**Table-top talking robot for children**

**Who it is for, and why**
- Families who want a child to hear, speak and practise more than one language without a screen.
- A small robot figure that listens, answers aloud, plays songs and stories, and shows with lit eyes that it is awake. It doesn't walk or gesture.
- Our server recognises the speech and answers over Wi-Fi. The robot records and plays.

**Use**
- Five finger commands on the figure: talk, chat, play, previous, next. A child gives them with one finger while the robot stands free on a table; it must not tip.
- A separate on/off control that isn't touched by accident.
- Understands a child speaking from 0.5 m in front of it.
- Holds its 2.4 GHz Wi-Fi link 10 m away, through one wall.
- A child can carry it by one finger, or hang it up.

**Targets**
- Volume: 50,000 a year.
- Size: at most 155 mm wide, 110 mm deep and 210 mm high, over everything that stands out.
- Mass: at most 310 g.
- Running time: 18 h per charge at a mean draw of 0.4 W.
- Charging: full within 8 h from a 5 V, 1.5 A supply with a micro-USB B plug. The plug's body may be up to 10.6 x 8.5 mm.

**Safety and environment**
- Whatever it is carried by withstands an upward pull of 70 N, the pull test for toys.
- The battery can't be reached without a tool.
- Dry rooms only.

**Cost**
- Factory cost of at most US$14, for a shop price near US$45.
- Tooling may be paid for by the volume, but every extra piece and assembly step counts.

**Open**
- Layout, materials, processes and suppliers.

## Design

**What the numbers ask for**

Eighteen hours at 0.4 W is 7.2 Wh, so the battery is the largest thing to house after the loudspeaker. The 70 N pull is about 26 times the robot's weight, so the carrying feature must be anchored in the case. A light figure also tips easily: the keys have to click at a lower push than the one that topples it. The cost aim rules out anything that adds pieces for looks alone.

**One fixed figure in two halves**

A separate head, torso and arms would look natural, but each needs its own mould, joint and assembly step. I make head, ears, torso and arms continuous parts of two shells. A left and right split would run through the face and the keys. A front and back split leaves both whole, and lets almost everything be laid in along one direction.

The shells are white ABS, 2 mm thick. At 50,000 a year, steel injection moulds pay. Every boss and rib in the shells points along the opening direction, and every hole either does so too or opens into the seam, so these two largest moulds need no slides. A lip 0.9 mm thick and 1.2 mm high aligns the seam. Six 2.6 x 8 screws close it from behind.

**Cell across the torso, speaker behind the head**

Three AA rechargeable cells hold about 7.2 Wh but weigh about 80 g, which would use up the mass limit. One 18650 pack holds 3.7 V x 2 Ah = 7.4 Wh at 45 g. Standing upright, its 69 mm would reach into the neck, where the leads pass. Lying across, it fits a torso about 80 mm wide inside.

Four ribs of the rear shell cradle it. Two ribs of the front shell pass through slots in the main board and stop 0.2 mm short of the can. A foam block squeezed by a quarter keeps it still.

The speaker is 52 mm square and 17 mm deep. The chest is taken by keys and board, and the face by the eyes, so it fires backward from the head through 91 holes of about 2.4 mm. The listener in front hears it indirectly. In return, the microphone in the lower chest is far from the cone. A foam ring seals the speaker's front against the case, and a silicone boot holds the microphone.

**A dark face with two lamps**

The visor is black polycarbonate, 1.8 mm thick, lying in a recess of the front shell. Four barbed tabs snap through the 1.5 mm face wall. The barbs do need slides in its mould, but they replace screws or glue on the most visible surface. A foam cushion behind it takes up the play.

Each eye shows a split ring of 26.7 mm. A ring of small lamps would need a board per eye. I use one 5 mm lamp and a moulded light guide. A 45 degree cone turns the beam outward and a 45 degree bevel turns it forward. Polycarbonate reflects totally beyond about 39 degrees, so neither face needs a coating.

**Keys that click before the robot tips**

Five separate keys with springs would mean ten small pieces. One ABS moulding carries five caps on thin arms, each over a 1 N tactile switch. With the arms, a press in line with the switch takes an estimated 1.1 to 1.3 N.

A rear foot pad under the torso could end only 25 mm behind the seam. Pressed at its upper edge, the chat key would then tip the robot at about 1.3 N, but it hangs from that side and needs an estimated 2 N to click. So the rear shell has a heel, a tongue 42 mm wide and 2.5 mm thick, that carries the pad's end to 45 mm behind the seam, still under the back of the head. With the whole weight on the pad's end, 16 mm out from the torso, it bears 2.7 x 16 / 44 mm³ = 1 MPa.

The robot weighs 0.278 kg x 9.81 = 2.7 N. I estimate its centre of mass 2.8 mm behind the seam, so the lever is 42.2 mm.

- Talk key, 33.7 mm up: 2.7 x 42.2 / 33.7 = 3.4 N to tip.
- Chat key, 44.3 mm up: 2.7 x 42.2 / 44.3 = 2.6 N.
- Chat key's upper edge, 47.8 mm up: 2.7 x 42.2 / 47.8 = 2.4 N.

That is why the keys sit low on the chest, the switches are light and the rear pad stands well back.

**A loop caught in the seam**

A loop moulded onto one shell would put the whole pull into that half. I use a closed TPU ring, 25 mm across its centreline and of 6 mm round section, caught in two notches at the crown. Both halves share the pull, and two ribs in each keep the ring upright.

- Ring, bending: 70 x 12.5 / π = 279 N·mm, over 21.2 mm³, gives 13 MPa.
- Crown wall between the notches: weakest in the rear half, where the seam's rebate leaves 0.85 mm of wall for a length of 1.4 mm. This half's 35 N at no more than 1.4 mm, over 13 mm of width, gives 49 / 1.57 = 31 MPa. ABS carries about 40.

**Socket and power button underneath**

A charging socket in the back would need a board of its own, with leads. The main board stands upright, so a micro-USB socket on its lower edge opens straight through the underside. The recess measures 11.6 x 9 mm for the 10.6 x 8.5 plug. The price is that the robot must lie down to charge.

The power button sits beside it on a small board. Its cap ends level with the underside, in a dish 0.9 mm deep, and the foot pads hold the underside 0.8 mm off the table. The table therefore can't press it.

**Boards, radio and leads**

The main board is FR4, 1.2 mm thick and 62 mm wide. It carries the key switches in front, and the Wi-Fi module, charging socket and cell plug behind. The antenna overhangs the board's edge, but lies about 7 mm from the cell's steel can. Module makers advise 15 mm. That miss stays open: the module must move, or give way to its version with a socket for an antenna in the head.

Lamps, microphone, speaker, power button and cell connect by plugs. Only the speaker and cell leads run from one half to the other. They have enough slack for the halves to lie open while they are plugged in.

**How the small pieces are made**

Keypad and power cap are moulded ABS, like the shells. The loop is injection moulded too, and the microphone's boot is compression moulded. Gasket, cushion, foam block and foot pads are flat, so they are die-cut from self-adhesive sheet and need no moulds. Module, switches, speaker, lamps, microphone, cell and screws are bought.

**Assembly and service**

1. Stick the cushion to the front shell, glue the light guides into the visor and snap it on.
2. From behind, fit lamps, microphone, keypad and main board, and drive four screws.
3. Fit the button board with its cap and one screw. Plug in the leads, then add the foam block and loop.
4. Fit gasket, speaker and cell to the rear shell.
5. Plug in the speaker, then the cell last.
6. Close the halves, drive six screws and stick on the pads.

For service, the six screws open the case and the cell unplugs. A bead of hot-melt glue holds it in its cradle and must be broken.

**Check against the brief**

- Size: met, 140 x 95 x 190 mm of at most 155 x 110 x 210 mm.
- Mass: met. The nominal figure is 250 g; adding up the pieces gives about 278 g, of at most 310 g.
- Running time: to be tested. 7.4 / 0.4 = 18.5 h leaves little for losses or an ageing cell. To last, the pack needs a cell of the same size with more capacity, such as 2,600 mAh.
- Charging time: to be tested. 2,000 / 490 mA = 4.1 h, plus the taper at the end.
- Charging plug: its body fits, with 0.25 mm or more a side. The socket's mouth lies 0.9 mm above the recess, so how firmly the plug engages is to be tested. If it is loose, the socket must sit lower.
- Pull of 70 N: to be tested. The crown wall at the rear half's rebate is the weak spot, at 31 of about 40 MPa. The sum leaves out the notches' corners, where the stress peaks; before release, lip and rebate have to leave off between the notches.
- Carrying by one finger, or hanging up: met. The loop leaves an opening 19 mm wide and 16 mm high over the crown.
- Keys without tipping: to be tested. The chat key's upper edge is the weak spot: it needs an estimated 2 N to click, and the robot tips at 2.4 N. At 250 g it would tip sooner, at 2.45 x 42.2 / 47.8 = 2.2 N. The push at that edge has to be measured on a smooth table, where the pads need a friction of 2 / 2.7 = 0.74 or the robot slides instead. Should it tip first, lighter switches or a longer heel are needed.
- On/off not touched by accident: met while the robot stands, by the dish and the 0.8 mm clearance. In a child's hand, to be tested; if it gets pressed, the cap has to end deeper in its dish.
- Speech from 0.5 m: to be tested.
- Answering aloud: to be tested from in front, since the speaker fires backward.
- Wi-Fi at 10 m: to be tested. The antenna's distance from the cell is the weak spot.
- Battery behind a tool: met, six screws.
- Dry rooms: met. The seam has no seal and needs none.
- Volume: met by moulded and die-cut pieces. At a minute a shot, one cavity makes 50,000 in about 830 hours.
- Cost: not costed, so the US$14 isn't shown; pieces and assembly have to be priced before release. The fixed figure, shell moulds without slides, one lamp per eye and the one-piece keypad serve it.

design.py (build123d, millimetres) builds the pieces and their assembly, and ends with product, the parts list, where each made piece names the folder of its shop programs. Its other words: bodies: what moves as one, the first standing still; joins: how the copies of a body hold; joints: a tree, each at 0 in the pose drawn; followers: pushed along until they touch; cables: drawn only; order: each copy with the way it comes from, and how far; show: about six seconds of the product at work; limbs: a latch, tab or flap that bends as part of its piece; yearly: how many are made in a year; spec: the ratings, loads, sizes and flows of such a product. Part 1 of 2:

FILE: design.py
"""Talking companion robot: a Wi-Fi speaker in two moulded shell halves, with lit eyes and five chest keys."""

import functools
import math

from build123d import *


# The figure. The seam is the plane y = 0; each half is drawn from it. The head is as deep behind it as in front, and the torso deeper, for the cell
WALL, DRAFT = 2, 1.5
RIB_DRAFT = 0.6  # on ribs, bosses and core pins
LEAN = 1.5  # head and torso are widest this far past the seam, which gives the rim its draft
HEAD_W, HEAD_D, HEAD_FULL = 127, 95, 2.25  # FULL: 2 is an ellipse in plan, more is squarer
CROWN = 168
HEAD_PROFILE = [(24, 56.5), (34, 59.3), (50, 66.6), (59.6, 77.5), (HEAD_W / 2, 94), (63.2, 114), (59.2, 135), (49.8, 150), (34, 161.2), (17, 166.5), (0, CROWN)]  # half width, height
TORSO_ROWS = [(9.2, 40.3, 26.5, 32.5), (17, 41.9, 27.3, 33.2), (25, 42.3, 27.5, 33.5), (33, 41.3, 27.1, 33), (41, 39, 26.3, 31.3), (49, 36.2, 25, 28.5), (57, 33.7, 23.2, 25.2), (65, 31.8, 21, 22)]  # height, half width, depth of chest and of back
TORSO_FULL, BACK_FULL, BACK_LEAN = 3, 3.5, 3
BAND_STEP, BAND_TAPER, BAND_R = 0.9, 2.2, 6.5
UNDERSIDE = 0.8  # over the floor at the seam, which leaves room for the gates' stubs; it rises by the draft to both sides
EAR_X, EAR_Z, EAR_R, EAR_DOME, EAR_EDGE = 70, 109.5, 19.8, 2.3, 4.5
SHOULDER_X, SHOULDER_Z, SHOULDER_R = 43.4, 46.2, 12.7
ARM_L, ARM_SPREAD, HAND_R, WAIST_R = 19.5, 14, 10.1, 6
ARMPIT_R = 7.8  # the opening into a shoulder leaves a full wall under the seam's lip
EAR_BLEND, ARM_BLEND, NECK_BLEND = 2.5, 1.3, 0.8
LIP_FROM, LIP_T, LIP_H, LIP_PLAY = 1, 0.9, 1.2, 0.15  # the stepped seam
LOOP_R, LOOP_D, LOOP_Z = 12.5, 6, 174.5  # a closed ring, caught in two notches of the seam
CLASP_X, CLASP_H = 3.5, 12  # two ribs in each half clasp that part and keep the loop upright

# Face
VISOR_T, VISOR_PLAY, FACE_WALL = 1.8, 0.2, 1.5  # the play lets the visor be pushed past its catches
VISOR_EDGE = [(-11.5, 176), (-14, 161), (-15.3, 148), (-16.4, 137), (-19, 128), (-23, 117), (-24, 107), (-21, 95), (-17.8, 85), (-20.5, 77), (-29, 69.8), (-37, 66), (-56, 60), (-75, 54)]  # seen from the side: y, z
TABS = [(55, 129), (57, 86)]  # outer face x, z; on both sides
TAB_W, TAB_T, TAB_BARB, TAB_NOSE, TAB_CATCH_Y = 6, 1.4, 0.6, 2.7, -7.5
TAB_PLAYS, TAB_SIDE_PLAY = (0.4, 0.1), 0.02  # in the slots' height (the lower tabs locate the visor), and at each tab's outer face
CUSHION_D, CUSHION_T, CUSHION_Y, CUSHION_Z = 14, 3, -43.8, 101  # a foam pad, squeezed by a third, holds the barbs against their catches
GATE_W, GATE_Y, GATE_Z = 14, -34.8, 66.2  # the land for the visor's gate, behind its lower edge
EYE_X, EYE_Z, EYE_D, EYE_BAND, EYE_SPLIT = 28.7, 117.3, 26.8, 3, 3.5
LENS_D, LENS_T, LENS_PLAY, LENS_GLUE = 29, 1.2, 0.1, 0.08
GUIDE_Y, GUIDE_CONE, GUIDE_INLET = -29.2, 2.7, 0.9  # back of the light guide, radius of its mirror cone, height of the pad that faces the lamp
CUP_D, CUP_FLOOR_Y = 29.6, -28  # a white cup holds each lamp and throws stray light back
LAMP_D, LAMP_SEAT_Y = 5, -20.5

# Case screws: x, z, depth of the pilot hole; on both sides
CASE_BOSSES = [(36, 150, 19), (39, 68.5, 21), (33, 14, 17)]
BOSS_D, BOSS_PILOT, TUBE_D, TUBE_BORE, SEAT_T, RIB_T = 5.2, 2.1, 8, 5.4, 2, 1.1

# Keys
KEYPAD_Z, KEYPAD_D, TALK_D, SECTOR_R, KEY_GAP = 33.7, 28.2, 10.2, 7.4, 2.3
KEY_PROUD, KEY_WALL, KEY_PLAY, KEY_EDGE, SYMBOL_DEPTH = 1, 1.1, 0.2, 0.35, 0.4
KEY_PITCH = 10.6  # from the middle switch to the others
FRAME_Y, FRAME_R, FRAME_W, FRAME_T = -20.4, 22, 2.2, 1.5  # the keys' frame
KEY_ARM_L, KEY_ARM_W, KEY_ARM_T, KEY_ARM_SPAN, STEM_D = 10, 1.2, 0.6, 11, 2.2
SWITCH_W, SWITCH_H, SWITCH_BODY_H, SWITCH_BUTTON, SWITCH_TRAVEL = 6, 9.5, 3.5, 3.5, 0.25  # 6 x 6 tactile switch
KEY_STOP, KEY_LIFT = 0.9, 0.4  # ribs stand out from the keys' sides and meet the chest wall from inside after this lift
STEM_PLAY = 0.05  # a switch that stands high lifts its key toward its stop, and stays open
MIC_Z, MIC_PORT = 12.2, 1.5
MIC_D, MIC_H, BOOT_D, BOOT_FLOOR, BOOT_Y = 6, 2.7, 8, 1, -23.8  # capsule and boot

# Boards. On a board, x runs to the right as seen from behind, and y is the height over the floor.
BOARD_T, BOARD_Y = 1.2, -4.7  # y of the main board's front face
BOARD_FOOT = 3.3
BOARD_HALF = [(27, BOARD_FOOT), (27, 18.5), (31, 21.5), (31, 54.5), (13.5, 54.5), (13.5, 65.5)]
POST_X, POST_Z, POST_D, POST_PILOT, POST_CORED, BOARD_HOLE = 11, 18, 4.2, 1.6, 15, 2.2  # for 2 mm thread-forming screws
RADIO_AT, RADIO_W, RADIO_L, RADIO_ANTENNA = (-24.7, 39.5), 18, 25.5, 6
USB_AT = (-6, BOARD_FOOT + 2.75)  # micro-USB B socket; its mouth stands 0.7 over the board's edge
USB_W, USB_H, USB_PLAY, USB_RECESS = 7.5, 2.5, 0.15, (11.6, 9, 0.9)  # the recess takes the micro-USB B standard's largest plug body, 10.6 x 8.5
USB_LEGS = [(3.5, -1.3, 0.5, 1.15), (2.5, 1.4, 0.85, 0.55)]  # slots for the shell's four soldered legs: x, y, width, height
PH_PITCH, PICO_PITCH, PLUG_GRIP = 2, 1.25, 0.04  # JST PH and Molex PicoBlade
CELL_SOCKET_AT, EYE_SOCKET_AT, HARNESS_SOCKET_AT = (-22, 8.5), (-7, 59), (4.5, 59)
SPEAKER_SOCKET_AT, MIC_SOCKET_AT = (26.5, 49), (21.5, 8.8)
POWER_X, POWER_PIN_Z = 8.5, 8.3
POWER_AXIS, POWER_REACH, POWER_PINS, POWER_LEGS = 3.9, 5.85, 4.5, 7  # right-angle switch: its axis over its board, from its pins to its tip, between its pins and its legs
BUTTON_BOARD_W, BUTTON_BOARD_Z = 17.5, (3.9, 16)
BUTTON_PEG, BUTTON_SCREW = (POWER_X - 6, 6.6), (POWER_X + 6, 6.6)  # two posts of the front shell carry the button board
PEG_D, PEG_POST_D, BUTTON_NOTCH = 2.05, 3, (17, 10)  # the posts pass through a notch in the main board
BUTTON_LEADS = [(POWER_X - 2.5, 14), (POWER_X + 2.5, 14)]
CAP_D, CAP_H, CAP_Z, CAP_FLANGE_D, CAP_FLANGE_T = 5.4, 3.7, UNDERSIDE, 6.8, 1.25
DISH_D, DISH_DEPTH = 13, 0.9  # room for the fingertip round the cap
FOAM, FOAM_R = (15, 30, 10), 1  # the cell squeezes it by a quarter

# Cell and speaker
CELL_D, CELL_L, CELL_Y, CELL_Z = 18.6, 69, 13.2, 28.5  # 18650 in its sleeve, with the protection board at one end
CELL_PLAY, CELL_BAY = 0.2, 70
CRADLE_X, CRADLE_HORN, CRADLE_WRAP = (19, 26), 6, 5  # ribs on both sides: width of their horns, and how far these reach past the cell's axis
KEEPER_X, KEEPER_Z, KEEPER_W, KEEPER_T, KEEPER_SLOT = 27.3, 27.4, 3.3, 1.4, 2.6  # two ribs of the front shell pass through slots in the board and shut the cell in
SPEAKER_Y, SPEAKER_Z, SPEAKER_W, SPEAKER_PITCH, SPEAKER_FLANGE = 36.5, 101, 52, 42, 2
SPEAKER_POST, SPEAKER_PILOT = 4.6, 1.85
GASKET_D, GASKET_W, GASKET_T, GASKET_SQUEEZED = 50, 3, 1.5, 1
GRILLE_HOLE, GRILLE_PITCH, GRILLE_RINGS = 2.4, 4, 5
PAD_L, PAD_W, PAD_T, PAD_R, PAD_YS = 38, 5, 1.6, 2, (-16, 42.5)  # foot pads on level seats; the rear one takes the push on the keys
HEEL_W, HEEL_T, HEEL_R, HEEL_EDGE, HEEL_YS = 42, 2.5, 4, 0.6, (10, 46.5)  # carries the rear pad; it starts inside the floor and ends under the back of the head

ON_FLOOR = (Align.CENTER, Align.CENTER, Align.MIN)
HANGING = (Align.CENTER, Align.CENTER, Align.MAX)
BOARD = Plane((0, BOARD_Y, 0), x_dir=(-1, 0, 0), z_dir=(0, 1, 0))
BUTTON_BOARD = BOARD.offset(POWER_AXIS - BOARD_Y)
KEYPAD = Plane((0, FRAME_Y, KEYPAD_Z), x_dir=(1, 0, 1), z_dir=(0, -1, 0))  # its x and y run through the gaps between the keys
SPEAKER = Plane((0, SPEAKER_Y, SPEAKER_Z), x_dir=(-1, 0, 0), z_dir=(0, 1, 0))
SECTOR_KEYS = {"next": -45, "chat": 45, "previous": 135, "play": 225}  # direction on KEYPAD
POSTS = [(x, KEYPAD_Z + z) for x in (-POST_X, POST_X) for z in (-POST_Z, POST_Z)]
SWITCHES = {"talk": (0, KEYPAD_Z, 0), "next": (-KEY_PITCH, KEYPAD_Z, 270), "chat": (0, KEYPAD_Z + KEY_PITCH, 0), "previous": (KEY_PITCH, KEYPAD_Z, 90), "play": (0, KEYPAD_Z - KEY_PITCH, 0)}  # on BOARD: x, y, turn
SPEAKER_POSTS = [(x * SPEAKER_PITCH / 2, SPEAKER_Z + z * SPEAKER_PITCH / 2) for x, z in ((1, 1), (-1, -1), (-1, 1), (1, -1))]  # the first two take screws
SCREWS = [(side * x, z) for x, z, _ in CASE_BOSSES for side in (-1, 1)]


def slope(degrees):
    return math.tan(math.radians(degrees))


def pin(x, z, tip, root, d, draft=RIB_DRAFT):
    """A round boss or core pin along y: d across at its tip, growing toward its root."""
    length, place = abs(root - tip), Plane((x, tip, z), z_dir=(0, root - tip, 0))
    return Solid.make_cone(d / 2, d / 2 + length * slope(draft), length, place)


def pilot_hole(x, z, mouth, floor, d):
    """For a thread-forming screw: d across in the middle of the thread, with a lead-in."""
    hole = pin(x, z, floor, mouth, d - 2 * (abs(floor - mouth) - 3) * slope(RIB_DRAFT))
    return hole.fuse(pin(x, z, mouth + math.copysign(0.5, floor - mouth), mouth, d - 0.1, 40))


def bar(x, z, tip, root, width, height, turn=0, draft=RIB_DRAFT):
    """A rib or slot along y: width x height at its tip, growing toward its root."""
    length = abs(root - tip)
    grow = length * slope(draft)
    wedge = Solid.make_wedge(width, length, height, -grow, -grow, width + grow, height + grow).translate((-width / 2, 0, -height / 2))
    return wedge.rotate(Axis.X, 180 * (root < tip)).rotate(Axis.Y, -turn).translate((x, tip, z))


def inset_points(points, inset, count, tangents=None, until=1):
    """Points at even steps on the curve through the given ones, moved to its left by inset."""
    line = Edge.make_spline([Vector(p) for p in points], tangents and [Vector(t) for t in tangents], scale=False)
    steps = [until * k / count for k in range(count + 1)]
    return [line @ u + (line % u).rotate(Axis.Z, 90) * inset for u in steps]


def section(z, half_width, half_depth, full, lean=LEAN, tilt=0):
    """A level section of head or torso."""
    points = []
    for k in range(24):
        c, s = math.cos(math.radians(90 + 15 * k)), math.sin(math.radians(90 + 15 * k))
        r = (abs(c) ** full + abs(s) ** full) ** (-1 / full)
        y = lean + (half_depth + lean) * r * s
        points.append(Vector(half_width * r * c, y, z - y * slope(tilt)))
    return Wire([Edge.make_spline(points, periodic=True, parameters=list(range(25)))])


@functools.cache
def head(inset):
    ratio = (HEAD_D / 2 + LEAN - inset) / (HEAD_W / 2 - inset)
    rows = inset_points(HEAD_PROFILE, inset, 24, tangents=[(1, 0.2), (-1, 0)], until=0.995)
    return Solid.make_loft([section(p.Y, p.X, p.X * ratio - LEAN, HEAD_FULL) for p in rows])


def torso_plan(back):
    """How full chest or back is, and its lean."""
    return (BACK_FULL, BACK_LEAN) if back else (TORSO_FULL, LEAN)


def torso_sections(inset, back):
    sections = []
    for k, (z, a, *depths) in enumerate(TORSO_ROWS):
        low, high = TORSO_ROWS[max(k - 1, 0)], TORSO_ROWS[min(k + 1, len(TORSO_ROWS) - 1)]
        across = math.hypot(1, (high[1] - low[1]) / (high[0] - low[0])) if k else 1
        sections.append(section(z + (0 if k else 0.4 * inset), a - inset * across, depths[back] - inset, *torso_plan(back)))
    return sections


@functools.cache
def belly(inset, back=False):
    return Solid.make_loft(torso_sections(inset, back))


def torso(inset, back):
    z, a, *depths = TORSO_ROWS[0]
    a, b = a - inset - BAND_STEP, depths[back] - inset - BAND_STEP
    band_top = section(z - BAND_STEP + 0.4 * inset, a, b, *torso_plan(back))
    with BuildPart() as part:
        add(Solid.make_loft([section(UNDERSIDE + inset, a - BAND_TAPER, b - BAND_TAPER, *torso_plan(back), DRAFT), band_top], ruled=True))
        fillet(part.faces().sort_by(Axis.Z)[0].edges(), BAND_R - inset)
        add(Solid.make_loft([band_top, torso_sections(inset, back)[0]], ruled=True))
        add(belly(inset, back))
    return part.part


def arm(inset):
    """Two bubbles with a waist between them."""
    upper, lower, waist = SHOULDER_R - inset, HAND_R - inset, WAIST_R + inset
    along = ((upper + waist) ** 2 - (lower + waist) ** 2 + ARM_L**2) / (2 * ARM_L)
    centre, hand = Vector(along, math.sqrt((upper + waist) ** 2 - along**2)), Vector(ARM_L, 0)
    with BuildPart() as part:
        with BuildSketch():
            with BuildLine():
                first = TangentArc((-upper, 0), centre.normalized() * upper, tangent=(0, 1))
                second = TangentArc(first @ 1, hand + (centre - hand).normalized() * lower, tangent=first % 1)
                third = TangentArc(second @ 1, (ARM_L + lower, 0), tangent=second % 1)
                Line(third @ 1, first @ 0)
            make_face()
        revolve(axis=Axis.X)
    way = Vector(slope(ARM_SPREAD), 0, -1)
    return Plane((SHOULDER_X, 0.4, SHOULDER_Z), x_dir=way, z_dir=way.cross(Vector(0, 1, 0))) * part.part


def armpit():
    """The opening from the torso into an arm."""
    drop = ARM_L * math.cos(math.radians(ARM_SPREAD))
    with BuildPart() as part:
        with BuildSketch(Plane((30, 0.4, SHOULDER_Z), x_dir=(0, 1, 0), z_dir=(1, 0, 0))):
            Circle(ARMPIT_R)
            with Locations((0, -drop)):
                Circle(6)
                Rectangle(9.4, drop, align=(Align.CENTER, Align.MIN))
        extrude(amount=14.5)
    return part.part


def ear(inset):
    pole, rim = (EAR_X - inset, 0), (EAR_X - EAR_DOME - inset, EAR_R - inset)
    with BuildPart() as part:
        with BuildSketch():
            with BuildLine():
                Polyline(pole, (48, 0), (48, EAR_R + 2.4 - inset), rim)
                TangentArc(pole, rim, tangent=(0, 1))
            make_face()
            fillet(vertices().sort_by(Axis.Y)[-2], EAR_EDGE - inset)
        revolve(axis=Axis.X)
    return Pos(0, 0.6, EAR_Z) * part.part


def blend(part, other, radius):
    both = part.fuse(other)
    return both.fillet(radius, new_edges(part, other, combined=both))


def both_sides(shape):
    return [shape, shape.mirror(Plane.YZ)]


@functools.cache
def head_with_ears(inset):
    top = head(inset)
    for each in both_sides(ear(inset)):
        top = blend(top, each, EAR_BLEND + inset)
    return top


@functools.cache
def half(inset, back=False):
    """The front or the back half of the figure, solid; with inset, the room inside it."""
    whole = blend(head_with_ears(inset), torso(inset, back), NECK_BLEND + inset)
    for each, opening in zip(both_sides(arm(inset)), both_sides(armpit())):
        whole = whole.fuse(opening).fuse(each) if inset else blend(whole, each, ARM_BLEND)
    return whole.split(Plane.XZ).mirror(Plane.XZ) if back else whole.split(Plane.XZ)


@functools.cache
def ahead(margin):
    """All that lies in front of the visor's edge, and margin behind it."""
    with BuildPart() as part:
        with BuildSketch(Plane.YZ):
            with BuildLine():
                edge = Spline(*inset_points(VISOR_EDGE, margin, 40))
                Polyline(edge @ 1, (-90, (edge @ 1).Y), (-90, 200), ((edge @ 0).X, 200), edge @ 0)
            make_face()
        extrude(amount=100, both=True)
    return part.part


def gate_land(play):
    return Solid.make_box(GATE_W + 2 * play, 5 + play, 3, Plane((-GATE_W / 2 - play, GATE_Y - 5, GATE_Z - play)))


@functools.cache
def rim(inset):
    """The figure's outline at the seam, inset all round."""
    outline = half(0).faces().filter_by(Plane.XZ).sort_by(SortBy.AREA)[-1].outer_wire()
    points = outline.offset_2d(-inset).positions([k / 600 for k in range(600)])
    return Face(Wire([Edge.make_spline(points, periodic=True)]))


def eye_rings(play):
    """A split ring, seen from the front."""
    with BuildSketch() as rings:
        Circle(EYE_D / 2 + play)
        Circle(EYE_D / 2 - EYE_BAND - play, mode=Mode.SUBTRACT)
        Rectangle(2 * EYE_D, EYE_SPLIT - 2 * play, mode=Mode.SUBTRACT)
    return rings.sketch


def sector(grow):
    """An outer key, pointing along x."""
    with BuildSketch() as key:
        Circle(KEYPAD_D / 2 + grow)
        Circle(SECTOR_R - grow, mode=Mode.SUBTRACT)
        with Locations(((KEY_GAP / 2 - grow) * math.sqrt(2), 0)):
            Rectangle(KEYPAD_D, KEYPAD_D, rotation=-45, align=(Align.MIN, Align.MIN), mode=Mode.INTERSECT)
        fillet(key.vertices(), max(0.8 + grow, 0.3))
    return key.sketch


def key_prisms(grow, start=-FRAME_T, height=12, draft=1):
    """The outlines of all five keys, drawn up from KEYPAD."""
    low, high = grow, grow - height * slope(draft)
    outer = Solid.make_loft([sector(low).wire(), sector(high).wire().translate((0, 0, height))], ruled=True)
    keys = [Solid.make_cone(TALK_D / 2 + low, TALK_D / 2 + high, height), *(outer.rotate(Axis.Z, turn) for turn in SECTOR_KEYS.values())]
    return [key.translate((0, 0, start)) for key in keys]


def wall_rib(x, z, tip, root):
    """Ties a case boss to the nearest side wall."""
    turn = math.degrees(math.atan2(z - EAR_Z, x * 0.7)) if z > TORSO_ROWS[-1][0] else 180 * (x < 0)
    way = Vector(1, 0).rotate(Axis.Z, turn)
    return bar(x + 7 * way.X, z + 7 * way.Y, tip, root, 10.5, RIB_T, turn)


def tab_slots(wall, tip, draft):
    """The ways for the visor's tabs through the face wall; with wall, the sleeves round them."""
    width = TAB_T + TAB_BARB + 0.3
    return [bar(side * (x + TAB_SIDE_PLAY - width / 2), z, TAB_CATCH_Y, tip, width + 2 * wall, TAB_W + play + 2 * wall, draft=draft) for (x, z), play in zip(TABS, TAB_PLAYS) for side in (-1, 1)]


def usb_recess(side):
    """For the body of the charging plug; side is -1 in the front half."""
    width, length, depth = USB_RECESS
    end = BOARD_Y + BOARD_T + USB_H / 2 + side * length / 2
    return bar(-USB_AT[0], UNDERSIDE + depth - 1, end, -side * 2, width, 2, draft=1)


def loop_seat():
    return Solid.make_torus(LOOP_R, LOOP_D / 2, Plane((0, 0, LOOP_Z), x_dir=(0, 0, 1), z_dir=(0, 1, 0)))


def loop_clasps(side):
    room_for_lip = Solid.make_box(4 * CLASP_X, 2 * LIP_H + 1, CLASP_H, Plane((-2 * CLASP_X, -LIP_H - 0.5, LOOP_Z - LOOP_R)))
    return [bar(x, CROWN - CLASP_H / 2, side * 0.1, side * 35, RIB_T, CLASP_H).cut(room_for_lip) for x in (-CLASP_X, CLASP_X)]


def power_recess():
    """The cap's hole, in a dish."""
    radius = (DISH_D**2 / 4 + DISH_DEPTH**2) / (2 * DISH_DEPTH)
    with BuildPart() as recess:
        with BuildSketch(Plane.XZ):
            with BuildLine():
                edge = DISH_D / 2 + 1
                dish = TangentArc((0, DISH_DEPTH), (edge, DISH_DEPTH - radius + math.sqrt(radius**2 - edge**2)), tangent=(1, 0))
                Polyline(dish @ 1, (0, (dish @ 1).Y), dish @ 0)
            make_face()
        revolve(axis=Axis.Z)
        Cylinder(CAP_D / 2 + 0.25, WALL + 1, align=ON_FLOOR)
    return recess.part.translate((-POWER_X, 0, UNDERSIDE))


def seam_notches(side):
    """Openings that the seam halves: loop, power button and charging socket."""
    socket = [bar(-USB_AT[0], UNDERSIDE + 1, BOARD_Y + BOARD_T - USB_PLAY, 2, USB_W + 2 * USB_PLAY, 4, draft=1)] if side < 0 else []
    return [loop_seat(), power_recess(), usb_recess(side), *socket]


def pad_seat(y):
    """A level seat for a foot pad. It runs out over the base's round edge or the heel's end, so that the cavity can leave it."""
    side = math.copysign(1, y)
    return bar(0, PAD_T - 1, y - side * (PAD_W / 2 + 0.1), side * 50, PAD_L + 0.4, 2, draft=0)


def heel():
    """A tongue of the rear shell that keeps the robot from tipping when a key is pressed."""
    root, end = HEEL_YS
    with BuildPart() as part:
        add(bar(0, PAD_T - 0.1 + HEEL_T / 2, end, root, HEEL_W, HEEL_T))
        fillet(part.faces().sort_by(Axis.Y)[-1].edges().filter_by(Axis.Z), HEEL_R)
        fillet(part.faces().sort_by(Axis.Z)[-1].edges(), HEEL_EDGE)
    return part.part


def front_openings():
    """What the cavity's steel forms in the front shell."""
    with BuildPart() as part:
        add([KEYPAD * window for window in key_prisms(KEY_PLAY - 0.05, start=1.5, height=8, draft=-1)])
        add(pin(0, MIC_Z, BOOT_Y, -30, MIC_PORT, 1))
        add(tab_slots(0, -30, 1))
        add(pin(0, CUSHION_Z, CUSHION_Y, -50, CUSHION_D + 0.4, DRAFT))
        for x in (-EYE_X, EYE_X):
            add(pin(x, EYE_Z, CUP_FLOOR_Y, -50, CUP_D, DRAFT))
            add(pin(x, EYE_Z, LAMP_SEAT_Y, CUP_FLOOR_Y, LAMP_D + 0.1, 1))
    return part.part


@functools.cache
def front_outside():
    with BuildPart() as part:
        add(half(0))
        add(ahead(VISOR_PLAY).fuse(gate_land(VISOR_PLAY)).cut(head(VISOR_T + VISOR_PLAY)), mode=Mode.SUBTRACT)  # the visor's recess
        add([front_openings(), pad_seat(PAD_YS[0])], mode=Mode.SUBTRACT)
    return part.part


def button_posts():
    """One ends in a peg and the other takes a screw."""
    (peg_x, z), screw_x = BUTTON_PEG, BUTTON_SCREW[0]
    with BuildPart() as posts:
        add([pin(-peg_x, z, POWER_AXIS, -30, PEG_POST_D), pin(-screw_x, z, POWER_AXIS, -30, POST_D)])
        add(pin(-peg_x, z, POWER_AXIS + BOARD_T, POWER_AXIS, PEG_D))
        add(pin(-peg_x, z, POWER_AXIS + BOARD_T + 0.6, POWER_AXIS + BOARD_T, PEG_D - 2 * 0.6 * slope(30), 30))
        add(pilot_hole(-screw_x, z, POWER_AXIS, POWER_AXIS - POST_CORED, POST_PILOT), mode=Mode.SUBTRACT)
    return posts.part


def keepers():
    """T-ribs whose noses stand just in front of the cell's can."""
    nose, flange_x = CELL_Y - CELL_D / 2 - CELL_PLAY, BOARD_HALF[2][0] + 1.2
    with BuildPart() as ribs:
        add(bar(KEEPER_X + KEEPER_W / 2, KEEPER_Z, nose, 0, KEEPER_W, KEEPER_T))
        add(bar((KEEPER_X - 0.1 + flange_x) / 2, KEEPER_Z, 0, -30, flange_x - KEEPER_X + 0.1, KEEPER_T + 0.1))
        add(bar(flange_x, KEEPER_Z, -0.5, -30, RIB_T, 5))
        mirror(about=Plane.YZ)
    return ribs.part


def front_bosses():
    with BuildPart() as part:
        for x, z, depth in CASE_BOSSES:
            for side in (-1, 1):
                add([pin(side * x, z, 0, -40, BOSS_D), wall_rib(side * x, z, -LIP_H - 0.5, -40)])
                add(pilot_hole(side * x, z, 0, -depth, BOSS_PILOT), mode=Mode.SUBTRACT)
        for x, z in POSTS:  # for the board; crossed ribs at their feet carry the keypad
            add([pin(x, z, BOARD_Y, -30, POST_D), *(bar(x, z, FRAME_Y, -30, 7, RIB_T, turn) for turn in (0, 90))])
            add(pilot_hole(x, z, BOARD_Y, BOARD_Y - POST_CORED, POST_PILOT), mode=Mode.SUBTRACT)
        for x in (-EYE_X, EYE_X):  # eye cups, each with a collar for its lamp
            add(pin(x, EYE_Z, CUP_FLOOR_Y + FACE_WALL, -50, CUP_D + 2 * FACE_WALL, DRAFT))
            add(pin(x, EYE_Z, LAMP_SEAT_Y, CUP_FLOOR_Y, LAMP_D + 3, DRAFT))
        add(pin(0, MIC_Z, BOOT_Y + 3, -30, BOOT_D + 2.4, 1))  # the microphone's pocket
        add(pin(0, MIC_Z, BOOT_Y, BOOT_Y + 3, BOOT_D - 0.3, 1), mode=Mode.SUBTRACT)
        add(tab_slots(1.2, -35, 1))
        add(pin(0, CUSHION_Z, CUSHION_Y + FACE_WALL, -50, CUSHION_D + 0.4 + 2 * FACE_WALL, DRAFT))
        add([keepers(), button_posts(), *loop_clasps(-1)])
        for x, z in (BUTTON_PEG, BUTTON_SCREW):  # ribs tie the button's posts to the floor
            add(bar(-x, (UNDERSIDE + z) / 2, -0.5, -30, RIB_T, z - UNDERSIDE - 2.4))
    return part.part


@functools.cache
def front_inside():
    """The room in the front shell, with its bosses and ribs left standing."""
    with BuildPart() as part:
        add(half(WALL))
        add(ahead(WALL).cut(head(VISOR_T + VISOR_PLAY + FACE_WALL)), mode=Mode.SUBTRACT)  # the face wall
        add(front_bosses(), mode=Mode.SUBTRACT)
    return part.part


def lip_gap(grow):
    """Lip and rebate leave off along the power button and the charging socket."""
    start, end = -POWER_X - DISH_D / 2 - grow, -USB_AT[0] + USB_RECESS[0] / 2 + grow
    return Solid.make_box(end - start, 6, 6, Plane((start, -3, -1)))


@functools.cache
def lip():
    with BuildPart() as part:
        extrude(rim(LIP_FROM).cut(rim(LIP_FROM + LIP_T)), LIP_H, dir=(0, 1, 0))
        add([lip_gap(1.3), loop_seat()], mode=Mode.SUBTRACT)
    return part.part


def front_proud():
    """What stands over the seam."""
    behind = Solid.make_box(100, 10, 50, Plane((-50, 0, 0)))
    return [*lip().solids(), *(solid for ribs in (keepers(), button_posts()) for solid in (ribs & behind).solids())]


@functools.cache
def make_front_shell():
    with BuildPart() as shell:
        add(front_outside())
        add(front_inside(), mode=Mode.SUBTRACT)
        add(seam_notches(-1), mode=Mode.SUBTRACT)
        add(front_proud())
    return shell.part


def rear_openings():
    """What the cavity's steel forms in the rear shell: screw wells and the speaker's grille."""
    wells = [pin(x, z, SEAT_T, 45, TUBE_BORE).fuse(pin(x, z, 0, SEAT_T, 2.9, 1)) for x, z in SCREWS]
    spots = [Vector(0, 0)] + [Vector(ring * GRILLE_PITCH, 0).rotate(Axis.Z, 60 * k / ring) for ring in range(1, GRILLE_RINGS + 1) for k in range(6 * ring)]
    return Compound(wells + [pin(p.X, SPEAKER_Z + p.Y, 41, 49, GRILLE_HOLE - 0.1, 1) for p in spots])


@functools.cache
def rear_outside():
    with BuildPart() as part:
        add(half(0, True))
        add(heel())
        add([rear_openings(), pad_seat(PAD_YS[1])], mode=Mode.SUBTRACT)
    return part.part


def socket_backing(tip, root):
    """Two ribs on the rear floor, which back the charging socket's shell against a levering plug."""
    return [bar(-USB_AT[0] + x, UNDERSIDE + WALL + 1.8, tip, root, RIB_T, 4.6) for x in (-2.7, 2.7)]


def rear_bosses():
    slot = CELL_D + CELL_PLAY
    with BuildPart() as part:
        for x in CRADLE_X:
            add(both_sides(bar(x, CELL_Z, CELL_Y - CRADLE_WRAP, 35, RIB_T, slot + 2 * CRADLE_HORN)))
        with Locations((0, CELL_Y - CELL_PLAY / 2, CELL_Z)):
            Cylinder(slot / 2, CELL_L, rotation=(0, 90, 0), mode=Mode.SUBTRACT)
        add(bar(0, CELL_Z, CELL_Y + 0.5, 0, CELL_L, slot - 0.06, draft=5), mode=Mode.SUBTRACT)  # the cradle's mouth widens, as a lead-in
        add(both_sides(bar(CELL_BAY / 2 + 4, CELL_Z, CELL_Y, 35, 7.8, RIB_T)))  # stops at the cell's ends
        add([*socket_backing(0, 35), *loop_clasps(1)])
        for x, z in SCREWS:
            add([pin(x, z, 0, 45, TUBE_D), wall_rib(x, z, LIP_H + 0.5, 45)])
        seat = SPEAKER_Y + GASKET_SQUEEZED  # a ring wall closes the speaker's front off from the room
        add(pin(0, SPEAKER_Z, seat, 50, GASKET_D - 1.6, 1).cut(pin(0, SPEAKER_Z, 50, seat, GASKET_D - 4.8, 1)))
        for x, z in SPEAKER_POSTS:
            tip = SPEAKER_Y - SPEAKER_FLANGE + 0.1
            add([pin(x, z, tip, SPEAKER_Y, SPEAKER_POST, 1), pin(x, z, SPEAKER_Y, 50, SPEAKER_POST + 1.4, 1)])
            add(pilot_hole(x, z, tip, tip + 6.7, SPEAKER_PILOT), mode=Mode.SUBTRACT)
    return part.part


@functools.cache
def rear_inside():
    """The room in the rear shell, with the rebate for the lip."""
    with BuildPart() as part:
        extrude(rim(LIP_FROM - LIP_PLAY), LIP_H + 0.2, dir=(0, 1, 0))
        add(lip_gap(1), mode=Mode.SUBTRACT)
        add(half(WALL, True))
        add(rear_bosses(), mode=Mode.SUBTRACT)
    return part.part


def rear_proud():
    """What stands over the seam: the ribs at the socket, and the cupped ends of the tubes, which take the tips of the front bosses."""
    cups = [pin(x, z, -LIP_H, 0, TUBE_D - 0.3, 3).cut(pin(x, z, 0, -LIP_H, BOSS_D + 2 * LIP_PLAY, 8)) for x, z in SCREWS]
    return cups + socket_backing(BOARD_Y + BOARD_T + USB_H + USB_PLAY, 0)


@functools.cache
def make_rear_shell():
    with BuildPart() as shell:
        add(rear_outside())
        add(rear_inside(), mode=Mode.SUBTRACT)
        add(seam_notches(1), mode=Mode.SUBTRACT)
        add(rear_proud())
    return shell.part


def visor_tabs():
    barb, nose = TAB_CATCH_Y, TAB_CATCH_Y + TAB_NOSE
    with BuildPart() as tabs:
        for x, z in TABS:
            with BuildSketch(Plane.XY.offset(z)):
                Polygon((x, -30), (x, barb), (x + TAB_BARB, barb), (x + TAB_BARB, barb + 0.5), (x - 0.2, nose), (x - TAB_T, nose), (x - TAB_T - 0.3, -30), align=None)
            extrude(amount=TAB_W / 2, both=True)
        mirror(about=Plane.YZ)
        add(head(VISOR_T / 3), mode=Mode.INTERSECT)
    return tabs.part


def eye_windows():
    with BuildPart() as part:
        with BuildSketch(Plane.XZ.offset(-CUP_FLOOR_Y)):
            with Locations((-EYE_X, EYE_Z), (EYE_X, EYE_Z)):
                add(eye_rings(LENS_PLAY / 2))
        extrude(amount=25)
    return part.part


@functools.cache
def make_visor():
    with BuildPart() as visor:
        add(head(0))
        add(ahead(0).fuse(gate_land(0)), mode=Mode.INTERSECT)
        add(head(VISOR_T), mode=Mode.SUBTRACT)
        add(eye_windows(), mode=Mode.SUBTRACT)
        add(visor_tabs())
    return visor.part


def guide_solid(side, *profile):
    """Turned about an eye's axis; the profile is in radius and height over the guide's back."""
    with BuildPart() as part:
        with BuildSketch(Plane.XZ):
            Polygon(*profile, align=None)
        revolve(axis=Axis.Z)
    return Plane((side * EYE_X, GUIDE_Y, EYE_Z), x_dir=(0, 0, 1), z_dir=(0, -1, 0)) * part.part


def guide_bore(side):
    """The hollow in the light guide, with the mirror cone in its floor."""
    bore, high, tip = EYE_D / 2 - EYE_BAND - 0.5, 22, 0.2
    floor = EYE_BAND - GUIDE_CONE + tip
    return guide_solid(side, (0, floor), (tip, floor), (GUIDE_CONE, EYE_BAND), (bore, EYE_BAND), (bore + (high - EYE_BAND) * slope(1), high), (0, high))


def eye_lens(side):
    """A cup-shaped light guide. The 45 degree cone in its floor turns the lamp's beam outward, by total reflection; the 45 degree
    bevel turns it forward again, and the wall carries it to two frosted arcs that stand flush in the visor's windows."""
    front = Plane((side * EYE_X, CUP_FLOOR_Y, EYE_Z), x_dir=(1, 0, 0), z_dir=(0, -1, 0))
    outer, inlet, high = EYE_D / 2, LAMP_D / 2 + 0.5, 20
    with BuildPart() as arcs:
        with BuildSketch(front):
            add(eye_rings(-LENS_PLAY / 2))
        extrude(amount=25)
        add(head(0), mode=Mode.INTERSECT)
        add(head(VISOR_T + LENS_T / 2), mode=Mode.SUBTRACT)
    with BuildPart() as lens:
        with BuildSketch(front):  # the flange
            Circle(LENS_D / 2)
        extrude(amount=25)
        add(head(VISOR_T + LENS_GLUE + LENS_T), mode=Mode.SUBTRACT)
        add(guide_solid(side, (0, -GUIDE_INLET), (inlet, -GUIDE_INLET), (inlet + 0.2, 0), (outer - EYE_BAND, 0), (outer, EYE_BAND), (outer + (high - EYE_BAND) * slope(1), high), (0, high)))
        add(head(VISOR_T + LENS_GLUE), mode=Mode.INTERSECT)
        add(guide_bore(side), mode=Mode.SUBTRACT)
        add(arcs.part)
    return lens.part


def make_left_eye_lens():
    return eye_lens(1)


def make_right_eye_lens():
    return eye_lens(-1)


def make_visor_cushion():
    with BuildPart() as cushion:
        Cylinder(CUSHION_D / 2, CUSHION_T, align=ON_FLOOR)
    return cushion.part


def make_loop():
    with BuildPart() as loop:
        Torus(LOOP_R, LOOP_D / 2)
    return loop.part


def key_symbols():
    """Sunk into the keys, upright as seen from the front: microphone, next, previous, play and chat."""
    with BuildSketch() as symbols:
        with Locations((0, -0.6)):
            Circle(2.2)
            Circle(1.65, mode=Mode.SUBTRACT)
            Rectangle(5, 3, align=(Align.CENTER, Align.MIN), mode=Mode.SUBTRACT)
        with Locations((0, 0.6)):
            SlotOverall(4.2, 2.1, rotation=90)
        with Locations((0, -2.9)):
            Rectangle(0.6, 0.8)
        for side in (-1, 1):
            with Locations((side * KEY_PITCH, 0)):
                Polygon(*[(side * u, v) for u, v in ((-1.8, -2.2), (0.7, -0.4), (0.7, 0.4), (-1.8, 2.2))][::side], align=None)
            with Locations((side * (KEY_PITCH + 1.5), 0)):
                Rectangle(0.6, 4.6)
        with Locations((0, -KEY_PITCH)):
            Polygon((-2, -1.9), (-0.1, -0.3), (-0.1, 0.3), (-2, 1.9), align=None)
        with Locations((0.7, -KEY_PITCH), (1.8, -KEY_PITCH)):
            Rectangle(0.55, 3.8)
        for x, y, r in ((-1.1, 0.6, 1.6), (1.7, -0.7, 1.25)):
            with Locations((x, KEY_PITCH + y)):
                Circle(r)
                Circle(r - 0.55, mode=Mode.SUBTRACT)
                Polygon(*[(math.copysign(u, x) * r, v * r) for u, v in ((0.2, -0.85), (0.8, -1.25), (0.7, -0.55))][:: int(math.copysign(1, x))], align=None)
    return symbols.sketch.rotate(Axis.Z, -45)


@functools.cache
def make_keypad():
    """Five hollow caps on springy arms, in one frame with four sleeves that reach to the board."""
    chest = lambda proud: KEYPAD.to_local_coords(belly(-proud))
    back = Plane.XY.offset(-FRAME_T)
    posts = [Vector(x, z - KEYPAD_Z).rotate(Axis.Z, -45) for x, z in POSTS]
    stem, sleeve = BOARD_Y - SWITCH_H - STEM_PLAY - FRAME_Y, BOARD_Y - FRAME_Y
    with BuildPart() as hollows:
        add(key_prisms(-KEY_WALL))
        add(chest(KEY_PROUD - KEY_WALL - SYMBOL_DEPTH), mode=Mode.INTERSECT)
    with BuildPart() as symbols:
        with BuildSketch():
            add(key_symbols())
        extrude(amount=12)
        add(chest(KEY_PROUD - SYMBOL_DEPTH), mode=Mode.SUBTRACT)
    with BuildPart() as stems:
        with Locations((0, 0, -stem), *[Vector(KEY_PITCH, 0, -stem).rotate(Axis.Z, turn) for turn in SECTOR_KEYS.values()]):
            Cone(STEM_D / 2, STEM_D / 2 + 16 * slope(RIB_DRAFT), 16, align=ON_FLOOR)
    with BuildPart() as stops:  # four round the middle key, and one on each outer key
        with BuildSketch(back):
            for d in (TALK_D, KEYPAD_D):
                with PolarLocations(d / 2, 4, start_angle=45):
                    Rectangle(2 * KEY_STOP, RIB_T)
        extrude(amount=8, taper=RIB_DRAFT)
        add(chest(-WALL - KEY_LIFT), mode=Mode.INTERSECT)
    with BuildPart() as keypad:
        add(key_prisms(0))
        add(chest(KEY_PROUD), mode=Mode.INTERSECT)
        fillet([edge for key in keypad.solids() for edge in key.faces().sort_by(Axis.Z)[-1].edges()], KEY_EDGE)
        with BuildSketch(back):  # two arms for each key
            with PolarLocations(FRAME_R - KEY_ARM_L / 2, 4, start_angle=45):
                with GridLocations(0, KEY_ARM_SPAN, 1, 2):
                    Rectangle(KEY_ARM_L, KEY_ARM_W)
            with PolarLocations(TALK_D / 2 - 0.5, 2, angular_range=180):
                Rectangle(FRAME_R - TALK_D / 2 + 1, 0.9, align=(Align.MIN, Align.CENTER))
        extrude(amount=KEY_ARM_T)
        add(stops.part)
        add([symbols.part, hollows.part], mode=Mode.SUBTRACT)
        add(stems.part & chest(KEY_PROUD - KEY_WALL / 2))
        with BuildSketch(back):  # the frame is open at the bottom, for the microphone
            Circle(FRAME_R + FRAME_W)
            Circle(FRAME_R, mode=Mode.SUBTRACT)
            with PolarLocations(FRAME_R, 1, start_angle=SECTOR_KEYS["play"]):
                Rectangle(10, KEY_ARM_SPAN - KEY_ARM_W - 0.6, mode=Mode.SUBTRACT)
            with Locations(*posts):
                Circle(POST_D / 2 + 1.8)
        extrude(amount=FRAME_T)
        with Locations(*posts):
            Cone(POST_D / 2 + 1.5, POST_D / 2 + 1.65, sleeve, align=HANGING)
            Cone(POST_D / 2 + 0.47, POST_D / 2 + 0.32, sleeve, align=HANGING, mode=Mode.SUBTRACT)
    return keypad.part


def make_power_cap():
    with BuildPart() as cap:
        Cone(CAP_D / 2 - CAP_H * slope(1), CAP_D / 2, CAP_H, align=ON_FLOOR)
        fillet(cap.edges().sort_by(Axis.Z)[0], 0.5)
        with Locations((0, 0, CAP_H)):  # the flange keeps it in the case
            Cylinder(CAP_FLANGE_D / 2, CAP_FLANGE_T, align=HANGING)
        with Locations((0, 0, POWER_PIN_Z - POWER_REACH - CAP_Z)):  # it slips over the switch's 3.5 stem
            Cylinder(SWITCH_BUTTON / 2 + 0.1, CAP_H, align=ON_FLOOR, mode=Mode.SUBTRACT)
        chamfer(cap.faces().sort_by(Axis.Z)[-1].inner_wires()[0].edges(), 0.3)
    return cap.part


def make_microphone_boot():
    with BuildPart() as boot:
        Cylinder(BOOT_D / 2, BOOT_FLOOR + MIC_H, align=ON_FLOOR)
        chamfer(boot.edges().sort_by(Axis.Z)[0], 0.3)
        Hole(1)
        with Locations((0, 0, BOOT_FLOOR)):
            Cylinder(MIC_D / 2 - 0.1, MIC_H, align=ON_FLOOR, mode=Mode.SUBTRACT)
    return boot.part


def make_speaker_gasket():
    with BuildPart() as gasket:
        Cylinder(GASKET_D / 2, GASKET_T, align=ON_FLOOR)
        Hole(GASKET_D / 2 - GASKET_W)
    return gasket.part


def make_foam_block():
    with BuildPart() as block:
        with BuildSketch():
            RectangleRounded(FOAM[0], FOAM[1], FOAM_R)
        extrude(amount=FOAM[2])
    return block.part


def make_foot_pad():
    with BuildPart() as pad:
        with BuildSketch():
            RectangleRounded(PAD_L, PAD_W, PAD_R)
        extrude(amount=PAD_T)
    return pad.part


def row(at, ways, pitch=PH_PITCH):
    """The pins of a socket, or the leads of its plug."""
    return [(at[0] + pitch * (k - (ways - 1) / 2), at[1]) for k in range(ways)]


def main_board_corners():
    slot = [(BOARD_HALF[2][0], -1), (KEEPER_X - 0.6, -1), (KEEPER_X - 0.6, 1), (BOARD_HALF[2][0], 1)]
    side = [*BOARD_HALF[:3], *[(x, KEEPER_Z + way * KEEPER_SLOT / 2) for x, way in slot], *BOARD_HALF[3:]]
    notch = [(POWER_X + way * BUTTON_NOTCH[0] / 2, y) for way, y in ((-1, BOARD_FOOT), (-1, BUTTON_NOTCH[1]), (1, BUTTON_NOTCH[1]), (1, BOARD_FOOT))]
    return [*notch, *side, *[(-x, y) for x, y in reversed(side)]]


def main_board_outline():
    with BuildSketch() as outline:
        Polygon(*main_board_corners(), align=None)
        fillet(outline.vertices(), 1)
    return outline.sketch


def make_main_board():
    with BuildPart() as board:
        with BuildSketch():
            add(main_board_outline())
            for x, y, width, height in USB_LEGS:
                with Locations(*[(USB_AT[0] + side * x, USB_AT[1] + y) for side in (-1, 1)]):
                    SlotOverall(max(width, height), min(width, height), rotation=90 * (height > width), mode=Mode.SUBTRACT)
        extrude(amount=BOARD_T)
        with Locations(*POSTS):
            Hole(BOARD_HOLE / 2)
        with Locations(*row(CELL_SOCKET_AT, 3), *row(EYE_SOCKET_AT, 2), *row(HARNESS_SOCKET_AT, 4)):
            Hole(0.375)
    return board.part


def button_board_outline():
    with BuildSketch() as outline:
        with Locations((POWER_X, sum(BUTTON_BOARD_Z) / 2)):
            RectangleRounded(BUTTON_BOARD_W, BUTTON_BOARD_Z[1] - BUTTON_BOARD_Z[0], 0.5)
    return outline.sketch


def make_button_board():
    with BuildPart() as board:
        with BuildSketch():
            add(button_board_outline())
        extrude(amount=BOARD_T)
        for spots, d in ((row((POWER_X, POWER_PIN_Z), 2, POWER_PINS), 1), (row((POWER_X, POWER_PIN_Z + 2.5), 2, POWER_LEGS), 1.3), (BUTTON_LEADS, 0.8), ((BUTTON_PEG, BUTTON_SCREW), BOARD_HOLE)):
            with Locations(*spots):
                Hole(d / 2)
    return board.part


# Bought parts


def make_tapping_screw(d, length, head_d, head_h, washer=0):
    with BuildPart() as screw:
        Cylinder(head_d / 2, head_h, align=ON_FLOOR)
        fillet(screw.edges().sort_by(Axis.Z)[-1], 0.42 * head_h)
        if washer:
            Cylinder(washer / 2, 0.6, align=ON_FLOOR)
        Cylinder(d / 2, length - 0.8 * d, align=HANGING)
        with Locations((0, 0, 0.8 * d - length)):
            Cone(0.1 * d, d / 2, 0.8 * d, align=HANGING)
        with Locations((0, 0, head_h)):
            for turn in (0, 90):
                Box(d, 0.22 * d, 0.55 * head_h, rotation=(0, 0, turn), align=HANGING, mode=Mode.SUBTRACT)
    return screw.part


def make_eye_lamp():
    with BuildPart() as lamp:
        Cylinder(LAMP_D / 2, 8.6, align=ON_FLOOR)
        fillet(lamp.edges().sort_by(Axis.Z)[-1], LAMP_D / 2 - 0.05)
        Cylinder(2.9, 1, align=ON_FLOOR)
        with GridLocations(2.54, 0, 2, 1):
            Box(0.5, 0.5, 4, align=HANGING)
    return lamp.part


def make_microphone():
    with BuildPart() as capsule:
        Cylinder(MIC_D / 2, MIC_H, align=ON_FLOOR)
        fillet(capsule.edges().filter_by(GeomType.CIRCLE), 0.2)
        with GridLocations(2.2, 0, 2, 1):
            Cylinder(0.65, 0.2, align=HANGING)
        with Locations((0, 0, MIC_H)):
            Hole(0.4, 0.5)
    return capsule.part


def make_cell_pack():
    with BuildPart() as cell:
        Cylinder(CELL_D / 2, CELL_L)
        fillet(cell.edges().filter_by(GeomType.CIRCLE), 0.8)
    return cell.part


def make_speaker_frame():
    with BuildPart() as frame:
        with BuildSketch():
            RectangleRounded(SPEAKER_W, SPEAKER_W, 4.5)
            Circle(21.5, mode=Mode.SUBTRACT)
            with GridLocations(SPEAKER_PITCH, SPEAKER_PITCH, 2, 2):
                Circle(SPEAKER_POST / 2 + 0.15, mode=Mode.SUBTRACT)
        extrude(amount=-SPEAKER_FLANGE)
        with BuildSketch(Plane.XZ):  # basket
            Polygon((21.5, -SPEAKER_FLANGE), (21.5, -3), (12, -8.5), (0, -8.5), (0, -10), (12.5, -10), (23.5, -4), (23.5, -SPEAKER_FLANGE), align=None)
        revolve(axis=Axis.Z)
        with BuildSketch(Plane.XY.offset(-SPEAKER_FLANGE - 0.5)):
            with PolarLocations(17.5, 5, start_angle=-30, angular_range=300):
                SlotOverall(11, 4, rotation=90)
        extrude(amount=-8, mode=Mode.SUBTRACT)
    return frame.part


def make_speaker_magnet():
    with BuildPart() as magnet:
        with Locations((0, 0, -10)):
            Cylinder(10, 7, align=HANGING)
        chamfer(magnet.edges().sort_by(Axis.Z)[0], 1.2)
    return magnet.part


def make_speaker_cone():
    face = [(21.5, -0.5), (20, 0.3), (18.5, -0.5), (7, -6), (4, -4.6), (0, -4)]
    with BuildPart() as cone:
        with BuildSketch(Plane.XZ):
            Polygon(*face, *[(r, z - 0.4) for r, z in reversed(face)], align=None)
        revolve(axis=Axis.Z)
    return cone.part


def make_speaker_terminals():
    with BuildPart() as terminals:
        with Locations((0, -12.5, -10)):
            Box(12, 4, 0.8, align=HANGING)
        with Locations((-4, -15.5, -10.8), (4, -15.5, -10.8)):
            Box(2.5, 7, 0.4, align=HANGING)
    return terminals.part


def make_radio_board():
    with BuildPart() as board:
        Box(RADIO_L, RADIO_W, 0.8, align=ON_FLOOR)
    return board.part


def make_radio_shield():
    with BuildPart() as shield:
        with Locations((RADIO_ANTENNA / 2, 0, 0.8)):
            Box(RADIO_L - RADIO_ANTENNA - 2, RADIO_W - 2.2, 2.3, align=ON_FLOOR)
        fillet(shield.edges().group_by(Axis.Z)[-1], 0.3)
    return shield.part


def make_usb_socket():
    """Micro-USB B, mouth 6.9 x 1.85, toward -y."""
    with BuildPart() as socket:
        with BuildSketch(Plane.XZ.offset(3.45)):
            RectangleRounded(USB_W, USB_H, 0.5, align=(Align.CENTER, Align.MIN))
        extrude(amount=-5)
        with BuildSketch(Plane.XZ.offset(3.45)):
            Polygon((-2.7, 0.3), (2.7, 0.3), (3.45, 1.05), (3.45, 2.15), (-3.45, 2.15), (-3.45, 1.05), align=None)
            with Locations((0, 1.55)):
                Rectangle(5, 0.6, mode=Mode.SUBTRACT)
        extrude(amount=-3.5, mode=Mode.SUBTRACT)
        for x, y, width, height in USB_LEGS:
            with Locations((-x, y, 0.25), (x, y, 0.25)):
                Box(width - 0.3, height - 0.3, 1.3, align=HANGING)
    return socket.part


def make_key_switch_body():
    with BuildPart() as body:
        Box(SWITCH_W, SWITCH_W, SWITCH_BODY_H, align=ON_FLOOR)
        with GridLocations(7.4, 4.5, 2, 2):
            Box(1.6, 0.7, 0.3, align=ON_FLOOR)
        with Locations((0, 0, SWITCH_BODY_H)):
            Hole(SWITCH_BUTTON / 2 + 0.05, 1 + SWITCH_TRAVEL)
    return body.part


def make_switch_button(length):
    with BuildPart() as button:
        Cylinder(SWITCH_BUTTON / 2, length + 1, align=HANGING)
        chamfer(button.edges().sort_by(Axis.Z)[-1], 0.15)
    return button.part

def make_power_switch_body():
    """Right-angle switch: its pins stand at the origin, its button points to -y."""
    with BuildPart() as body:
        with Locations((0, -0.85, 0)):
            Box(7.2, 3.5, 7.3, align=ON_FLOOR)
        with Locations((-POWER_LEGS / 2, 2.5, 0), (POWER_LEGS / 2, 2.5, 0)):  # the frame's cheeks and legs
            Box(0.3, 3.4, 4, align=ON_FLOOR)
            Box(0.3, 1, 3.3, align=HANGING)
        with GridLocations(POWER_PINS, 0, 2, 1):
            Box(0.7, 0.3, 3.3, align=HANGING)
        with Locations(Plane.XZ.offset(2.6) * Pos(0, POWER_AXIS)):
            Hole(SWITCH_BUTTON / 2 + 0.05, 1 + SWITCH_TRAVEL)
    return body.part


def plug_size(ways, pitch):
    """Width, height and depth of the part that enters the socket."""
    return ((ways - 1) * pitch + 2.7, 3.4, 4.8) if pitch == PH_PITCH else ((ways - 1) * pitch + 1.9, 2.3, 2.9)


def make_plug(ways, pitch, grip=PLUG_GRIP):
    """Its shoulder lies on z = 0, its leads leave along +z, and a rib keys it."""
    width, height, depth = plug_size(ways, pitch)
    with BuildPart() as plug:
        Box(width + grip, height + grip, depth, align=HANGING)
        with Locations((0, height / 2, 0)):
            Box(pitch * 0.6, 0.8, depth, align=HANGING)
        Box(width + 1, height + 0.6, pitch, align=ON_FLOOR)
    return plug.part


def make_socket(ways, pitch, upright=False):
    """Its mouth lies on z = 0 and looks along +z; unless it is upright, it lies on its -y side."""
    width, height, _ = plug_size(ways, pitch)
    length, low = (6, 2.25) if upright else (7.6, 2.4) if pitch == PH_PITCH else (4.2, 1.7)
    with BuildPart() as socket:
        Box(width + 1.2, 2 * low, length, align=HANGING)
        add(make_plug(ways, pitch, grip=0), mode=Mode.SUBTRACT)
        if pitch == PH_PITCH:
            with Locations(Pos(0, -0.55, -length) if upright else Pos(0, -low, -6.25) * Rot(-90, 0, 0)):
                with GridLocations(pitch, 0, ways, 1):
                    Box(0.5, 0.5, 3, align=HANGING)
    return socket.part


# Places on the boards
REAR_FACE = BOARD.offset(BOARD_T).location
SWITCH_AT = [BOARD.location * Pos(x, y) * Rot(180, 0, turn) for x, y, turn in SWITCHES.values()]
POWER_SWITCH = BUTTON_BOARD.location * Pos(POWER_X, POWER_PIN_Z) * Rot(0, 180, 0)
BOARD_SCREWS = [*(REAR_FACE * Pos(x, z) for x, z in POSTS), BUTTON_BOARD.location * Pos(*BUTTON_SCREW, BOARD_T)]
CELL_MOUTH = REAR_FACE * Pos(CELL_SOCKET_AT[0], CELL_SOCKET_AT[1] - 0.55, 6) * Rot(0, 0, 180)
EYE_MOUTH, HARNESS_MOUTH = (BOARD.location * Pos(x, y + 6.25, -2.4) * Rot(-90, 0, 0) for x, y in (EYE_SOCKET_AT, HARNESS_SOCKET_AT))
SPEAKER_MOUTH, MIC_MOUTH = (REAR_FACE * Pos(x + 2.6, y, 1.7) * Rot(90, 90, 0) for x, y in (SPEAKER_SOCKET_AT, MIC_SOCKET_AT))
FORWARD, BACKWARD = Rot(90, 0, 0), Rot(-90, 0, 0)  # turn a piece's z toward the face, or away from it


def lead(d, colour, *points):
    """A wire through (place, heading) pairs."""
    return {"d": d, "finish": f"{colour} plastic", "through": [["case", list(at), list(way)] for at, way in points]}


def leads():
    """The cell's and the speaker's leads cross the seam; their loops let the halves lie open while they are plugged in."""
    up, down, back, front, left, right = (0, 0, 1), (0, 0, -1), (0, 1, 0), (0, -1, 0), (-1, 0, 0), (1, 0, 0)
    wires = []
    eye_pins, harness_pins = ([(mouth * Pos(x, 0, PH_PITCH)).position for x, _ in row((0, 0), ways)] for mouth, ways in ((EYE_MOUTH, 2), (HARNESS_MOUTH, 4)))
    for s, colour in ((-1, "red"), (0, "white"), (1, "black")):
        plug, gap = (CELL_MOUTH * Pos(-s * PH_PITCH, 0, PH_PITCH)).position, 1.3 * s
        wires.append(lead(1.1, colour, ((CELL_L / 2, CELL_Y - 3, CELL_Z - 4.5 + gap), right), ((38.2, 6.5, 23.5 + gap), front), ((34, 2, 22 + gap), (-1, 0, -0.2)), ((20, 2.5, 18 + gap), (-1, 0.1, -0.3)),
                          ((10, 9, 14 + gap), (0, 1, -0.2)), ((16, 19 - gap, 9.5), (1, 0, -0.2)), ((plug.X, 12, plug.Z), front), (plug, front)))
    for s, colour in ((-1, "red"), (1, "black")):
        plug = (SPEAKER_MOUTH * Pos(s * PICO_PITCH / 2, 0, PICO_PITCH)).position
        wires.append(lead(0.9, colour, (plug, left), ((-34.5, 2, plug.Z), back), ((-27, 7, plug.Z + 3), (1, 0.4, 0.6)), ((-6, 10, 61 + s), (1, 0, 0.5)),
                          ((16 - s, 9, 75), up), ((9 + s, 8, 85 - s), (-1, 0.2, 0)), ((4 * s, 14, 77), (0, 0.6, -0.8)), ((4 * s, 20.5, 73), back), ((4 * s, SPEAKER_Y - 11, SPEAKER_Z - 19), up)))
        plug = (MIC_MOUTH * Pos(s * PICO_PITCH / 2, 0, PICO_PITCH)).position
        wires.append(lead(0.8, colour, (plug, left), ((-29, -5.2, plug.Z), front), ((-24, -9.5, plug.Z + 1.5), (1, -0.2, 0.1)), ((-8, -11.5, plug.Z + 1.6), right),
                          ((1.1 * s, BOOT_Y + BOOT_FLOOR + MIC_H + 0.2, MIC_Z), front)))
    for side, plugs, colours in ((1, eye_pins, ("grey", "dark grey")), (-1, harness_pins[2:], ("red", "orange"))):
        for s, plug, colour in zip((1, -1), plugs, colours):
            x = side * EYE_X + 1.27 * s
            wires.append(lead(1, colour, ((x, LAMP_SEAT_Y + 5, EYE_Z), back), ((x - side * 2, -13, EYE_Z - 9), (-0.3 * side, 0, -1)), ((plug.X + side * 6, -10, 85), (-0.5 * side, 0.2, -1)), (plug, down)))
    for (x, z), plug, colour in zip(BUTTON_LEADS, harness_pins, ("brown", "yellow")):
        run = BOARD_Y + BOARD_T + 0.6
        wires.append(lead(1, colour, ((-x, POWER_AXIS, z), front), ((-x + 2, -1.2, z + 4), (0.6, -0.4, 1)), ((plug.X - 1, run, 27), up), ((plug.X - 1, run, 48), up),
                          ((plug.X, 1.5, 70), up), ((plug.X, -3, 76), front), (plug, down)))
    return wires


def key_limb(name):
    low, high = BOARD_Y - SWITCH_H - STEM_PLAY - FRAME_Y + 0.1, 10
    if name == "talk":
        way, reach, near, far = Vector(1, 1).normalized(), (FRAME_R + TALK_D / 2) / 2 / math.sqrt(2), Vector(-1, -1) * (TALK_D / 2 + 0.05), Vector(1, 1) * (TALK_D / 2 + 0.05)
        lever = reach
    else:
        way, reach = Vector(1, 0).rotate(Axis.Z, SECTOR_KEYS[name]), FRAME_R - 0.4 * KEY_ARM_L
        near, far, lever = way * math.sqrt(2), way * math.sqrt(2) * KEYPAD_D / 2, reach - KEY_PITCH
    root = way * reach + Vector(0, 0, KEY_ARM_T / 2 - FRAME_T)
    return {"name": f"{name} key", "of": "Keypad-1", "box": [[min(near.X, far.X), min(near.Y, far.Y), -low], [max(near.X, far.X), max(near.Y, far.Y), high]],
            "at": KEYPAD.from_local_coords(root), "axis": KEYPAD.from_local_coords(way.cross(Vector(0, 0, 1))) - KEYPAD.origin,
            "range": [0, round(math.degrees((SWITCH_TRAVEL + STEM_PLAY) / lever) - 0.1, 1)]}


def press(name):
    return [{"move": {f"{name} key": key_limb(name)["range"][1]}, "seconds": 0.4}, {"move": {f"{name} key": 0}, "seconds": 0.4}]


def made(folder, material, finish):
    return {"folder": folder, "material": material, "finish": finish}


def bought(name, material, finish, grams):
    return {"bought": name, "material": material, "finish": finish, "grams": grams}


def put(copies, way, travel=30):
    return {"put": copies, "from": way, "travel": travel}


def copies(name, count):
    return [f"{name}-{k + 1}" for k in range(count)]


BEHIND, BEFORE, ABOVE, BELOW = [0, 1, 0], [0, -1, 0], [0, 0, 1], [0, 0, -1]
SPEAKER_UNIT = "loudspeaker 52 x 52 x 17, plastic frame, 4 ohm, 3 W"
RADIO_UNIT = "Wi-Fi and Bluetooth module ESP32-S3-WROOM-1, 18 x 25.5, 3.3 V"
KEY_SWITCH_UNIT = "SMD tactile switch 6 x 6, 9.5 high, 1 N"
POWER_SWITCH_UNIT = "right-angle tactile switch PTS645, 6 x 6, 2.6 N"
SPEAKER_COPIES = ["Speaker frame-1", "Speaker magnet-1", "Speaker cone-1", "Speaker terminals-1"]

product = {
    "name": "Talking companion robot",
    "yearly": 50000,
    "pieces": {
        "Front shell": made("front_shell", "ABS", "white plastic"),
        "Rear shell": made("rear_shell", "ABS", "white plastic"),
        "Visor": made("visor", "PC", "black plastic"),
        "Left eye lens": made("left_eye_lens", "PC", "#2ee6f5 plastic"),
        "Right eye lens": made("right_eye_lens", "PC", "#2ee6f5 plastic"),
        "Visor cushion": made("visor_cushion", "foam", "black foam"),
